**Hand-over after the customer visit: sink bottom grid**

The customer sells kitchen sinks. Buyers complain that pots scratch the bowl and that dishes stand in dirty water. They want a sink bottom grid: a flat, open grid that stands on the floor of the bowl, keeps the dishes off it and lets water run away underneath. They expect to take 50,000 a year.

**What it must fit**
- The bowl is 500 x 400 mm inside. Its upright corners have a radius of 20 mm, and the floor curves into the walls over 10 mm.
- The drain is on the centre line from left to right, 140 mm from the rear wall. Its strainer flange is 114 mm across. The flange must stay uncovered, and the strainer must lift out with the grid in place.
- Leave at least 15 mm free all round, for fingers.

**What it must do**
- Carry 15 kg of pots and dishes, spread out, with no more than 10 mm of sag, and spring back flat.
- Take a hand leaning on it with 100 N at any place without staying bent.
- Let nothing with a flat base of 40 mm or more drop through, except over the drain.
- Stand no higher than 35 mm, with at least 15 mm free underneath for water and scraps.
- Weigh no more than 900 g, so that one wet hand can lift it.

**How it is treated**
- It is always wet, and sees boiling water, cooking fat and detergents. It touches food. It mustn't rust or hold stale water.
- Nothing hard may touch the bowl, whether floor or wall.
- Whatever wears against the bowl must stay on in washing, yet be replaced at home without tools.
- People reach into the drain with bare hands, so there must be no sharp ends round it.

Processes and suppliers are open.

## Design

## What the bowl and the pots ask for

The bowl and the finger gap allow an outline of up to 470 x 370 mm. The drain's centre lies 60 mm behind the bowl's centre.

The load cases are:
- 150 N spread over the grid, or 37.5 N at each of four feet. With the pots at one end, a foot carries up to 75 N.
- 100 N from a hand at any place. Right above a foot, all of it goes into that foot.

Sag and mass pull against each other, so they settle the structure first.

## Stiff enough, yet under 900 g

I take the grid as a beam from left to right, with 378 mm between its supports. Two rails and seven unbroken wires cross its middle. The sag is 5wL⁴/(384EI), with w = 150/453 N/mm and E = 193,000 MPa.

| Option | At the brief's limits | Verdict |
|---|---|---|
| 1 mm steel sheet, half cut away | I = 15 mm⁴, sags 30 mm | Needs a folded rim, and press tools for one outline |
| 3 mm wire throughout | I = 36 mm⁴, sags 13 mm | Too soft |
| 4 mm wire throughout | I = 113 mm⁴, sags 4 mm, about 950 g | Too heavy |
| 5 mm frame and ring, 3 mm mesh | I = 89 mm⁴, sags 5 mm, about 750 g | Lap welds yield under a hand |
| 6 mm frame, 5 mm ring, 3 mm mesh | I = 155 mm⁴, sags 3 mm, 865 g | Chosen |
| Wires cut off at the drain | 12 cut ends round the opening | Sharp where hands reach |
| Hairpins at the drain | 6 closed ends, no cut ones | Chosen |
| Rubber blocks clipped under the rails | Over 21 mm of rubber below the steel | Fold when the grid is pushed sideways |
| Legs bent into the wires, in rubber boots | 4.5 mm of rubber below the steel | Chosen |

The mass comes from about 1,580 mm of 6 mm wire, 405 mm of 5 mm wire and 7,450 mm of 3 mm wire: 105 cm³ x 7.9 g/cm³ = 830 g, plus the rubber.

At mid-length the bending moment is about 5,700 N·mm. That puts 5,700 x 3/155 = 110 MPa in the rails, against a yield of 600 MPa in cold-drawn wire, or 215 MPa at the welded laps beside the middle.

## Two layers over one frame

The frame's centre line measures 453 x 354 mm. Cross wires run from front to rear on top of it, and long wires lie on the cross wires. The pots therefore rest on one level layer. Past the last crossing, the long wires slope down onto the side rails.

Long lines lie 29.5 mm apart, which leaves gaps of 26.5 mm. Behind the ring, one line leaves gaps of 31.5 mm on one side and 32.5 mm to the rail. A second line there would add 25 g, and a 40 mm base doesn't need it.

Every cut end stops 1 mm inside the frame's outer edge and is chamfered.

The frame's corners have a radius of 17 mm on the centre line. With the grid pushed into a corner of the bowl, the steel there still clears the wall by 3.3 mm, and the rubber on it by 1 mm. With a radius of 8 mm, the steel would touch.

## Round the drain

The ring is 124 mm clear, 5 mm more than the flange all round. It interrupts four long lines and two cross lines. On each side of the ring, an interrupted pair becomes one hairpin, whose closed end lies on the ring.

The ring's top is level with the tops of the cross wires, so the side hairpins reach it without a step. The front and rear hairpins start in the lower layer and rise onto it. The side hairpins have closed ends slanted by 20°, so that they lie along the ring's curve.

## Feet that drain and come off

The outermost cross wires each dip into two narrow legs, 23 mm deep. With 19 mm, the full 15 kg would leave only 14.5 mm free under the frame at mid-length. The legs need no extra steel piece and no extra weld. A rubber boot snaps over each leg. Its throat of 1.5 mm closes inside the leg's loop, above the 3 mm wire, and the flat loop stops the boot from turning.

Water runs down both sides of the leg's tip, through the sole and out along a gutter.

## Keeping steel off the walls

Fourteen straight slit sleeves snap onto the rails, four on each long rail and three on each short one. Their bore is 5.3 mm on a 6 mm rail, so they grip. The slit faces into the grid, and a closed wall of 2.35 mm meets the bowl. The slit is 2.4 mm wide and spreads by 3.6 mm to let the rail in; one of 1.4 mm would have to spread by 4.6 mm, too much for lips this thick.

The widest spacing is 148 mm. If a hand presses a tipped rail onto the floor there, the rail bends by 100 x 148³/(48 x 193,000 x 64) = 0.55 mm between two bumpers, so the steel stays clear.

Four curved sleeves of the same section cover the corners. Without them, a grid turned by more than about 3° would meet the front or rear wall with a steel corner first (2.35 mm over the 45 mm from the bumper's end to the corner), and the play in the bowl would allow nearly 6°. Each covers 70° of its corner, which keeps it clear of the first long wire. Even past its ends, the rubber reaches the wall about 2 mm before the steel.

## Pieces, materials and processes

| Piece | Count | Material | Process, and what it asks |
|---|---|---|---|
| Frame | 1 | 304 wire, 6 mm | CNC wire bending, TIG butt weld; one corner radius |
| Drain ring | 1 | 304 wire, 5 mm | Coiled on the bender, TIG butt weld between two hairpins |
| Cross wires | 4 | 304 wire, 3 mm | Straightened, cut, chamfered |
| Leg wires | 2 | 304 wire, 3 mm | CNC bending; legs of equal depth |
| Long wires | 7 | 304 wire, 3 mm | CNC bending; ends set down |
| Hairpins | 6 | 304 wire, 3 mm | CNC bending; 4.5 mm bends |
| Feet | 4 | NBR, 80 Shore A | Injection moulding; taper, and undercuts that strip |
| Straight bumpers | 14 | NBR, 90 Shore A | Injection moulding round a mandrel; even wall |
| Curved bumpers | 4 | NBR, 90 Shore A | Injection moulding round a curved mandrel; peeled off through the slit |

One steel grade welds to itself and needs no coating that could wear through. Nitrile hardly swells in cooking fat. At 200,000 feet, 700,000 straight bumpers and 200,000 curved ones a year, tools with many cavities are worthwhile. A straight bumper could also be cut from an extruded profile; I mould it because the feet are moulded in nitrile anyway.

The frame's butt weld sits in the rear rail, 175 mm from the middle and close to the line of the feet. Under the spread load, bending there is about a tenth of that at mid-length.

Only wire and rubber compound are bought.

## Welding from the bottom up

1. Frame and ring go into a notched jig.
2. The lower layer is laid on from above, then the upper layer.
3. The 80 crossings are resistance welded. They sink by 0.6 mm, which brings the upper wires down onto frame and ring. The sloping ends and raised noses are therefore bent to a step of 2.4 mm, not the 2.95 mm of the clamped stack.
4. The six closed ends are welded to the ring, and the 38 cut ends to the frame.
5. The ends are smoothed, and the grid is checked for flatness and electropolished. This removes the weld tint that would start rust.
6. The feet are pushed on from below and the bumpers from outside, all wet.

## Check against the brief

| Target | Verdict |
|---|---|
| 15 mm free all round | Met with the grid centred: 17.6 mm or more over the bumpers. Missed on one side once it slides by more than 2.6 mm, and wherever a stop is added, so the stops need your consent |
| Flange uncovered, strainer lifts out | Met with the grid centred, with 3.7 mm at the tight side. Missed once it slides further than that, since nothing locates it. Soft stops on the rails must hold it in place, at the cost of some finger gap |
| 15 kg, sag up to 10 mm, springs back | To be tested; about 3 mm by the sum above. That leaves out the leg wires, which link the rails to feet 58 mm further in; their bending and stress must be worked out before release |
| 100 N from a hand, no set | To be tested. The rails carry most of it: with I = 155 mm⁴, the laps beside the middle, 174 mm from the feet, see 50 x 174 x 3/155 = 170 MPa, against a yield of 215 MPa. With a 5 mm frame they would see 245 MPa. The test must include a hand right on one rail, which then takes more than its share; there it remains doubtful, as a rail that took it all would see 50 x 174 x 3/64 = 410 MPa. Its true share must be worked out first; if a lap sees over 215 MPa, the grid needs more feet, as even 6.5 mm rails would add 60 g and take it past 900 g |
| 40 mm base can't drop through | Met: widest gap about 33 mm |
| Height up to 35 mm | Met: 33.5 mm clamped, 32.9 mm welded |
| 15 mm free underneath | Met unladen: 19.2 mm under the bumpers, 21.5 mm under the frame. Not yet shown at mid-length under the full 15 kg: a sag of 3 mm leaves 21.5 - 3 = 18.5 mm, or 19.2 - 3 = 16.2 mm under a bumper, but the leg wires add to the sag. Above 4.2 mm in all, they must be stiffer or the feet nearer the rails; to be worked out, then measured in the sag test |
| Mass up to 900 g | Met as modelled: about 865 g; to be weighed with the stops |
| Boiling water, fat, detergents, food contact, no rust | To be tested |
| No stale water | To be tested; the feet drain |
| Nothing hard touches the bowl | Met on the floor while all four feet stand, with each leg's tip 4.5 mm up in its boot; to be tested if a hand tips the grid. Met at the walls, even if the grid lies askew: at the corners the rubber reaches them first, by (20 + 2.35) x cos 10° - 20 = 2 mm |
| Rubber stays on, changes by hand | To be tested; estimated pull-off is 15 N for a wet foot and 4.5 N for a soapy straight bumper; a curved one has still to be tried |
| No sharp ends round the drain | Met: six closed ends |

These are the weak spots. In the first, the bumpers must keep steel off the bowl. They don't stop the grid tipping. That and the others stay open:
- The feet stand 58 mm inside the front and rear rails. A hand pressing on one of these rails with more than about 17 N (8.5 N x 119/58) tips the empty grid, until a bumper meets the floor. The feet must move nearer these rails, unless you tell us that it may tip.
- A single 15 kg pot on a 200 mm base is harsher than the spread load. Its worst welds may yield locally. Do you expect such a pot? If so, the grid must be worked out for it.
- The very tip of each leg bridges the foot's drain hole, so the rubber on both sides carries it. This needs a test with 100 N on one foot, and a smaller hole if the rubber gives way.
- A bumper rolled with its slit outward stands less proud of the rail. If washing can turn it, it needs a tighter bore.

The model that follows doesn't yet have the stops, and they hold up its release. How far they reach and how they grip the rails has still to be worked out. First we need your answer: may they break into the finger gap at a few places?

design.py (build123d, millimetres) builds the pieces and their assembly, and ends with product, the parts list, where each made piece names the folder of its shop programs. Its other words: bodies: what moves as one, the first standing still; joins: how the copies of a body hold; order: each copy with the way it comes from, and how far; carries: the load of its use; yearly: how many are made in a year; spec: the ratings, loads, sizes and flows of such a product.

FILE: design.py
"""Sink bottom grid: a welded stainless mesh on four rubber feet, with a ring over a rear drain."""

from math import cos, radians, sin, tan

from build123d import *


# Wire; all its lengths and radii are those of the centre line
FRAME_D = 6  # with 5, the laps beside the middle would yield under a hand
RING_D = 5  # drain ring
WIRE_D = 3  # mesh
BEND_R = 4.5  # every bend of the mesh
OVERHANG = 2  # of a wire's end past the middle of its rail: over the whole weld, inside the rail's edge
END_CHAMFER = 0.5  # against snags; the maker trims and smooths the ends after welding
KNEE = 1.5  # past its last crossing a wire leaves its layer by a bend, in place of a long bow
MESH_SINK = 0.6  # set-down of a welded crossing; all laps on frame and ring sink alike, by 0.9
BITE = 0.05  # the laps are drawn as the electrodes clamp them, before they sink

# Frame
LENGTH = 453
WIDTH = 354
CORNER_R = 17
JOINT_X = 175  # butt weld in the rear rail, where it bends little

# Lower layer, from front to rear
CENTRE_GAP = 30  # between the arms of the front and rear U-wires
CROSS_PITCH = 58

# Upper layer, from left to right
LONG_PITCH = 29.5
FRONT_WIRES = 6  # in front of the ring
FRONT_GAP = 17  # front rail to first long wire
REAR_GAP = 37  # rear rail to last long wire
NOSE_SLANT = 20  # closed end of a side U-wire

# Drain ring: 124 clear, over the 114 strainer flange of a standard 90 mm kitchen outlet
RING_R = 64.5

# Legs, bent into the outermost cross wires
LEG_Y = 119  # the shoulders lie between two crossings
LEG_DEPTH = 23
LEG_FLARE = 8  # of each flank from the upright

# Foot
FOOT_H = 28
FOOT_W, FOOT_L, FOOT_R = 12.5, 21, 4.5  # at the rim
SOLE_W, SOLE_L, SOLE_R = 8.5, 14, 2.5
FOOT_EDGE_R = 1.2
FOOT_MOUTH = 4.5  # between the cheeks, at the rim
FOOT_NOTCH = FOOT_EDGE_R  # the slot runs out through both ends, down to the parting line
SOLE_T = 4.5  # from the sole to the leg's tip
FOOT_SEAT = 2.7  # grips the leg
FOOT_THROAT = 1.5  # the cheeks close to this inside the leg's loop
THROAT_Z = 10  # where the lead-in ends
DRAIN_W, DRAIN_L, DRAIN_R = 5.5, 3.5, 0.8  # down both sides of the leg's tip and through the sole
GUTTER_W, GUTTER_H = 3, 2  # under the sole, from the drain out through one end

# Bumper
BUMPER_D = 10
BUMPER_L = 19
BUMPER_BORE = 5.3  # grips the rail
BUMPER_SLIT = 2.4  # at the bore, before the lips are rounded and the rail spreads them
LIP_FLARE, LIP_R = 30, 0.5  # lead-in
BUMPER_XS = (-155, -44, 44, 155)  # on the front and rear rails, between two wire ends
CORNER_TRIM = 10  # degrees of a corner left bare at each end, clear of the first long wire

# Levels
WELDED_STEP = WIRE_D - MESH_SINK  # between the two layers: tails and noses are bent to this
CLAMPED_STEP = WIRE_D - BITE  # between the two layers, as drawn
FRAME_STEP = (WIRE_D + FRAME_D) / 2 - BITE  # between the frame and a wire on it
RING_STEP = (WIRE_D + RING_D) / 2 - BITE  # between the ring and a wire on it
CROSS_Z = SOLE_T + WIRE_D / 2 + LEG_DEPTH
LONG_Z = CROSS_Z + CLAMPED_STEP
FRAME_Z = CROSS_Z - FRAME_STEP
RING_Z = LONG_Z - RING_STEP

# Places in plan
RAIL_X, RAIL_Y = LENGTH / 2, WIDTH / 2
END_Y = RAIL_Y + OVERHANG
INNER_X, OUTER_X, LEG_X = (CENTRE_GAP / 2 + k * CROSS_PITCH for k in (1, 2, 3))
FRONT_YS = [FRONT_GAP - RAIL_Y + k * LONG_PITCH for k in range(FRONT_WIRES)]
REAR_Y = RAIL_Y - REAR_GAP
NEAR_ARM, FAR_ARM = 0.5 * LONG_PITCH, 1.5 * LONG_PITCH  # of a side U-wire, from the ring's centre
RING_Y = FRONT_YS[-1] + LONG_PITCH + FAR_ARM
# On the side rails, between two wire ends
BUMPER_YS = (FRONT_YS[0] + LONG_PITCH / 2, FRONT_YS[-1] + LONG_PITCH / 2, (RING_Y + FAR_ARM + REAR_Y) / 2)
CORNER_X, CORNER_Y = RAIL_X - CORNER_R, RAIL_Y - CORNER_R  # centre of a corner's bend


# The paths of the wires, as the corners of their centre lines
def frame_path():
    return [(RAIL_X, RAIL_Y, 0), (RAIL_X, -RAIL_Y, 0), (-RAIL_X, -RAIL_Y, 0), (-RAIL_X, RAIL_Y, 0)]


def cross_wire_path():
    return [(0, -END_Y, 0), (0, END_Y, 0)]


def leg(y):
    """Shoulder, apex and shoulder of a V whose rounded tip lies LEG_DEPTH down."""
    apex = LEG_DEPTH - BEND_R + BEND_R / sin(radians(LEG_FLARE))
    half = apex * tan(radians(LEG_FLARE))
    return [(0, y - half, 0), (0, y, -apex), (0, y + half, 0)]


def leg_wire_path():
    front, rear = cross_wire_path()
    return [front, *leg(-LEG_Y), *leg(LEG_Y), rear]


def centre_u_path(side, step=CLAMPED_STEP):
    """From the rear (1) or front (-1) rail, under the long wires, up onto the ring, and back."""
    last_crossing = REAR_Y if side > 0 else FRONT_YS[-1]
    arm = [(side * END_Y, 0), (last_crossing - side * KNEE, 0), (RING_Y + side * RING_R, step)]
    return [(-CENTRE_GAP / 2, y, z) for y, z in arm] + [(CENTRE_GAP / 2, y, z) for y, z in arm[::-1]]


def tail(side, step, y=0):
    """Past the leg wire, an upper wire slopes down onto the right (1) or left (-1) rail."""
    knee = LEG_X + KNEE
    drop = step * (1 + OVERHANG / (RAIL_X - knee))
    return [(side * knee, y, 0), (side * (RAIL_X + OVERHANG), y, -drop)]


def long_wire_path(step=CLAMPED_STEP):
    return tail(-1, step)[::-1] + tail(1, step)


def side_u_path(hand, step=CLAMPED_STEP):
    """From the right rail to a tangent of the ring and back, about the ring's centre."""
    slant = radians(NOSE_SLANT)
    nose = [((RING_R - y * sin(slant)) / cos(slant), hand * y, 0) for y in (NEAR_ARM, FAR_ARM)]
    return tail(1, step, hand * NEAR_ARM)[::-1] + nose + tail(1, step, hand * FAR_ARM)


def mesh_wire(corners, d=WIRE_D):
    """A wire bent round the given corners, with both ends chamfered."""
    with BuildPart() as wire:
        with BuildLine():
            path = FilletPolyline(corners, radius=BEND_R)
        with BuildSketch(Plane(path @ 0, z_dir=path % 0)):
            Circle(d / 2)
        sweep()
        chamfer(wire.faces().filter_by(GeomType.PLANE).edges(), END_CHAMFER)
    return wire.part


def make_frame():
    # Closed by a TIG butt weld, dressed flush
    with BuildPart() as frame:
        with BuildLine():
            path = FilletPolyline(frame_path(), radius=CORNER_R, close=True)
        with BuildSketch(Plane(path @ 0, z_dir=path % 0)):
            Circle(FRAME_D / 2)
        sweep()
    return frame.part


def make_drain_ring():
    # Closed by a TIG butt weld between the right U-wires, dressed flush
    with BuildPart() as ring:
        with BuildSketch(Plane.XZ), Locations((RING_R, 0)):
            Circle(RING_D / 2)
        revolve(axis=Axis.Z)
    return ring.part


def make_cross_wire():
    with BuildPart() as wire:
        with BuildSketch(Plane.XZ):
            Circle(WIRE_D / 2)
        extrude(amount=END_Y, both=True)
        chamfer(wire.edges().filter_by(GeomType.CIRCLE), END_CHAMFER)
    return wire.part


def make_leg_wire():
    return mesh_wire(leg_wire_path())


def make_front_u_wire():
    return mesh_wire(centre_u_path(-1))


def make_rear_u_wire():
    return mesh_wire(centre_u_path(1))


def make_long_wire():
    return mesh_wire(long_wire_path())


def make_side_u_wire_a():
    """Rear right and front left."""
    return mesh_wire(side_u_path(1))


def make_side_u_wire_b():
    """The other hand: front right and rear left."""
    return mesh_wire(side_u_path(-1))


def foot_pocket():
    """A round seat for the leg, and inside its loop a slot that narrows from mouth to throat."""
    loop = [(x, y, z + CROSS_Z) for x, y, z in leg(0)]
    seat = mesh_wire([(0, -FOOT_L, CROSS_Z), *loop, (0, FOOT_L, CROSS_Z)], FOOT_SEAT)
    cheek = [(FOOT_THROAT / 2, 0), (FOOT_THROAT / 2, THROAT_Z), (FOOT_MOUTH / 2, FOOT_H)]
    with BuildPart() as pocket:
        with BuildSketch(Plane.YZ):
            with BuildLine():
                flanks = FilletPolyline([(y, z) for _, y, z in loop], radius=BEND_R)
                Line(flanks @ 1, flanks @ 0)
            make_face()
            with Locations((0, FOOT_H)):
                Rectangle(FOOT_L, 2 * FOOT_NOTCH)
        extrude(amount=FOOT_MOUTH, both=True)
        with BuildSketch(Plane.XZ):
            Polygon(cheek + [(-x, z) for x, z in cheek[::-1]], align=None)
        extrude(amount=FOOT_L, both=True, mode=Mode.INTERSECT)
        add(seat)
    return pocket.part


def make_foot():
    """A tapered boot that snaps over a leg; the flat loop keeps it from turning, and water runs through it."""
    pocket = foot_pocket()
    with BuildPart() as foot:
        with BuildSketch():
            RectangleRounded(SOLE_W, SOLE_L, SOLE_R)
        with BuildSketch(Plane.XY.offset(FOOT_H)):
            RectangleRounded(FOOT_W, FOOT_L, FOOT_R)
        loft()
        fillet(foot.faces().filter_by(Axis.Z).edges(), FOOT_EDGE_R)
        add(pocket, mode=Mode.SUBTRACT)
        with BuildSketch():
            RectangleRounded(DRAIN_W, DRAIN_L, DRAIN_R)
        extrude(amount=FOOT_H, mode=Mode.SUBTRACT)
        with BuildSketch(Plane.ZX):
            SlotOverall(2 * GUTTER_H, GUTTER_W)
        extrude(amount=SOLE_L, mode=Mode.SUBTRACT)
    return foot.part


def bumper_section():
    """A ring with a slit toward -X."""
    flare = tan(radians(LIP_FLARE))
    slit = [(0, 0), (-BUMPER_D, BUMPER_D * flare), (-BUMPER_D, -BUMPER_D * flare)]
    with BuildSketch() as section:
        Circle(BUMPER_D / 2)
        Circle(BUMPER_BORE / 2, mode=Mode.SUBTRACT)
        with Locations((BUMPER_SLIT / 2 / flare - BUMPER_BORE / 2, 0)):
            Polygon(slit, align=None, mode=Mode.SUBTRACT)
        fillet(section.vertices().sort_by(Axis.X)[:4], LIP_R)
    return section.sketch


def make_bumper():
    """A sleeve along X that snaps over a rail; its slit, toward -Y, faces away from the bowl."""
    section = bumper_section()
    with BuildPart() as bumper:
        with BuildSketch(Plane.YZ):
            add(section)
        extrude(amount=BUMPER_L / 2, both=True)
    return bumper.part


def make_corner_bumper():
    """A sleeve bent about the centre of a frame corner, with its slit inside the bend."""
    section = bumper_section()
    with BuildPart() as bumper:
        with BuildSketch(Plane.XZ), Locations((CORNER_R, 0)):
            add(section)
        revolve(axis=Axis.Z, revolution_arc=90 - 2 * CORNER_TRIM)
    return bumper.part


if __name__ == "__main__":
    cross_wire, leg_wire, long_wire = make_cross_wire(), make_leg_wire(), make_long_wire()
    side_a, side_b = make_side_u_wire_a(), make_side_u_wire_b()
    foot, bumper, corner_bumper = make_foot(), make_bumper(), make_corner_bumper()
    assembly = Compound(children=[
        Location((0, 0, FRAME_Z)) * make_frame(),  # Frame-1
        Location((0, RING_Y, RING_Z)) * make_drain_ring(),  # Drain ring-1
        *[Location((x, 0, CROSS_Z)) * cross_wire for x in (INNER_X, OUTER_X, -INNER_X, -OUTER_X)],  # Cross wire
        *[Location((x, 0, CROSS_Z)) * leg_wire for x in (LEG_X, -LEG_X)],  # Leg wire
        Location((0, 0, CROSS_Z)) * make_front_u_wire(),  # Front U-wire-1
        Location((0, 0, CROSS_Z)) * make_rear_u_wire(),  # Rear U-wire-1
        *[Location((0, y, LONG_Z)) * long_wire for y in (*FRONT_YS, REAR_Y)],  # Long wire
        *[Location((0, RING_Y, LONG_Z), turn) * side_a for turn in (0, 180)],  # Side U-wire A
        *[Location((0, RING_Y, LONG_Z), turn) * side_b for turn in (0, 180)],  # Side U-wire B
        *[Location((x, y, 0)) * foot for x in (LEG_X, -LEG_X) for y in (-LEG_Y, LEG_Y)],  # Foot
        *[Location((x, RAIL_Y, FRAME_Z)) * bumper for x in BUMPER_XS],  # Bumper
        *[Location((x, -RAIL_Y, FRAME_Z), 180) * bumper for x in BUMPER_XS],  # Bumper
        *[Location((RAIL_X, y, FRAME_Z), -90) * bumper for y in BUMPER_YS],  # Bumper
        *[Location((-RAIL_X, y, FRAME_Z), 90) * bumper for y in BUMPER_YS],  # Bumper
        Location((CORNER_X, CORNER_Y, FRAME_Z), CORNER_TRIM) * corner_bumper,  # Corner bumper-1
        Location((-CORNER_X, CORNER_Y, FRAME_Z), 90 + CORNER_TRIM) * corner_bumper,  # Corner bumper-2
        Location((-CORNER_X, -CORNER_Y, FRAME_Z), 180 + CORNER_TRIM) * corner_bumper,  # Corner bumper-3
        Location((CORNER_X, -CORNER_Y, FRAME_Z), 270 + CORNER_TRIM) * corner_bumper,  # Corner bumper-4
    ])

# The wire is cold drawn, not annealed: yield 600 MPa or more, elongation 30%
STEEL = {"material": "stainless steel 304", "finish": "polished stainless steel"}
# Food-grade nitrile, which cooking fat hardly swells
RUBBER = {"material": "rubber NBR", "finish": "black rubber"}
FOOT_SHORE_A, BUMPER_SHORE_A = 80, 90

LOWER_RIGHT = ["Cross wire-1", "Cross wire-2", "Leg wire-1"]
LOWER_LEFT = ["Cross wire-3", "Cross wire-4", "Leg wire-2"]
CENTRE_US = ["Front U-wire-1", "Rear U-wire-1"]
RIGHT_US = ["Side U-wire A-1", "Side U-wire B-1"]
LEFT_US = ["Side U-wire A-2", "Side U-wire B-2"]
LONG_WIRES = [f"Long wire-{k + 1}" for k in range(FRONT_WIRES + 1)]
LOWER_LAYER = LOWER_RIGHT + LOWER_LEFT + CENTRE_US
UPPER_LAYER = LONG_WIRES + RIGHT_US + LEFT_US

# Resistance welds: each wire of the first list laps each of the second
LAPS = [
    (LONG_WIRES + RIGHT_US, LOWER_RIGHT),
    (LONG_WIRES + LEFT_US, LOWER_LEFT),
    (LONG_WIRES[:FRONT_WIRES], ["Front U-wire-1"]),
    (LONG_WIRES[FRONT_WIRES:], ["Rear U-wire-1"]),
    (CENTRE_US + RIGHT_US + LEFT_US, ["Drain ring-1"]),  # along 10 mm or more of each closed end
    (LOWER_LAYER + UPPER_LAYER, ["Frame-1"]),
]

product = {
    "name": "Sink bottom grid",
    "yearly": 50000,
    "pieces": {
        "Frame": {"folder": "frame", **STEEL},
        "Drain ring": {"folder": "drain_ring", **STEEL},
        "Cross wire": {"folder": "cross_wire", **STEEL},
        "Leg wire": {"folder": "leg_wire", **STEEL},
        "Front U-wire": {"folder": "front_u_wire", **STEEL},
        "Rear U-wire": {"folder": "rear_u_wire", **STEEL},
        "Long wire": {"folder": "long_wire", **STEEL},
        "Side U-wire A": {"folder": "side_u_wire_a", **STEEL},
        "Side U-wire B": {"folder": "side_u_wire_b", **STEEL},
        "Foot": {"folder": "foot", **RUBBER},
        "Bumper": {"folder": "bumper", **RUBBER},
        "Corner bumper": {"folder": "corner_bumper", **RUBBER},
    },
    "bodies": {"grid": ["Frame-1"]},
    "joins": [
        # Frame and drain ring are also each butt welded to themselves
        *[[a, b, "weld"] for above, below in LAPS for a in above for b in below],
        *[[f"Foot-{k + 1}", f"Leg wire-{k // 2 + 1}", "snap"] for k in range(4)],
        *[[f"Bumper-{k + 1}", "Frame-1", "snap"] for k in range(14)],
        *[[f"Corner bumper-{k + 1}", "Frame-1", "snap"] for k in range(4)],
    ],
    "order": [
        {"put": ["Frame-1", "Drain ring-1"]},  # a notched jig holds all the steel until it is welded
        {"put": LOWER_LAYER, "from": [0, 0, 1], "travel": 30},
        # The crossings are welded first, which brings the upper wires down onto frame and ring; then those laps
        {"put": UPPER_LAYER, "from": [0, 0, 1], "travel": 30},
        # The weldment is electropolished before the rubber goes on, wet
        {"put": ["Foot-1", "Foot-2", "Foot-3", "Foot-4"], "from": [0, 0, -1], "travel": 30},
        {"put": ["Bumper-1", "Bumper-2", "Bumper-3", "Bumper-4"], "from": [0, 1, 0], "travel": 15},
        {"put": ["Bumper-5", "Bumper-6", "Bumper-7", "Bumper-8"], "from": [0, -1, 0], "travel": 15},
        {"put": ["Bumper-9", "Bumper-10", "Bumper-11"], "from": [1, 0, 0], "travel": 15},
        {"put": ["Bumper-12", "Bumper-13", "Bumper-14"], "from": [-1, 0, 0], "travel": 15},
        {"put": ["Corner bumper-1"], "from": [1, 1, 0], "travel": 15},
        {"put": ["Corner bumper-2"], "from": [-1, 1, 0], "travel": 15},
        {"put": ["Corner bumper-3"], "from": [-1, -1, 0], "travel": 15},
        {"put": ["Corner bumper-4"], "from": [1, -1, 0], "travel": 15},
    ],
    "carries": [{"on": UPPER_LAYER, "newtons": 150}],  # 15 kg of pots and dishes, spread
    "spec": {
        "size": [LENGTH + BUMPER_D, WIDTH + BUMPER_D, LONG_Z + WIRE_D / 2],
        "grams": 865,
        "use": "kitchen sink, wet",
        "celsius": [5, 100],
        "drop_mm": 900,
    },
}
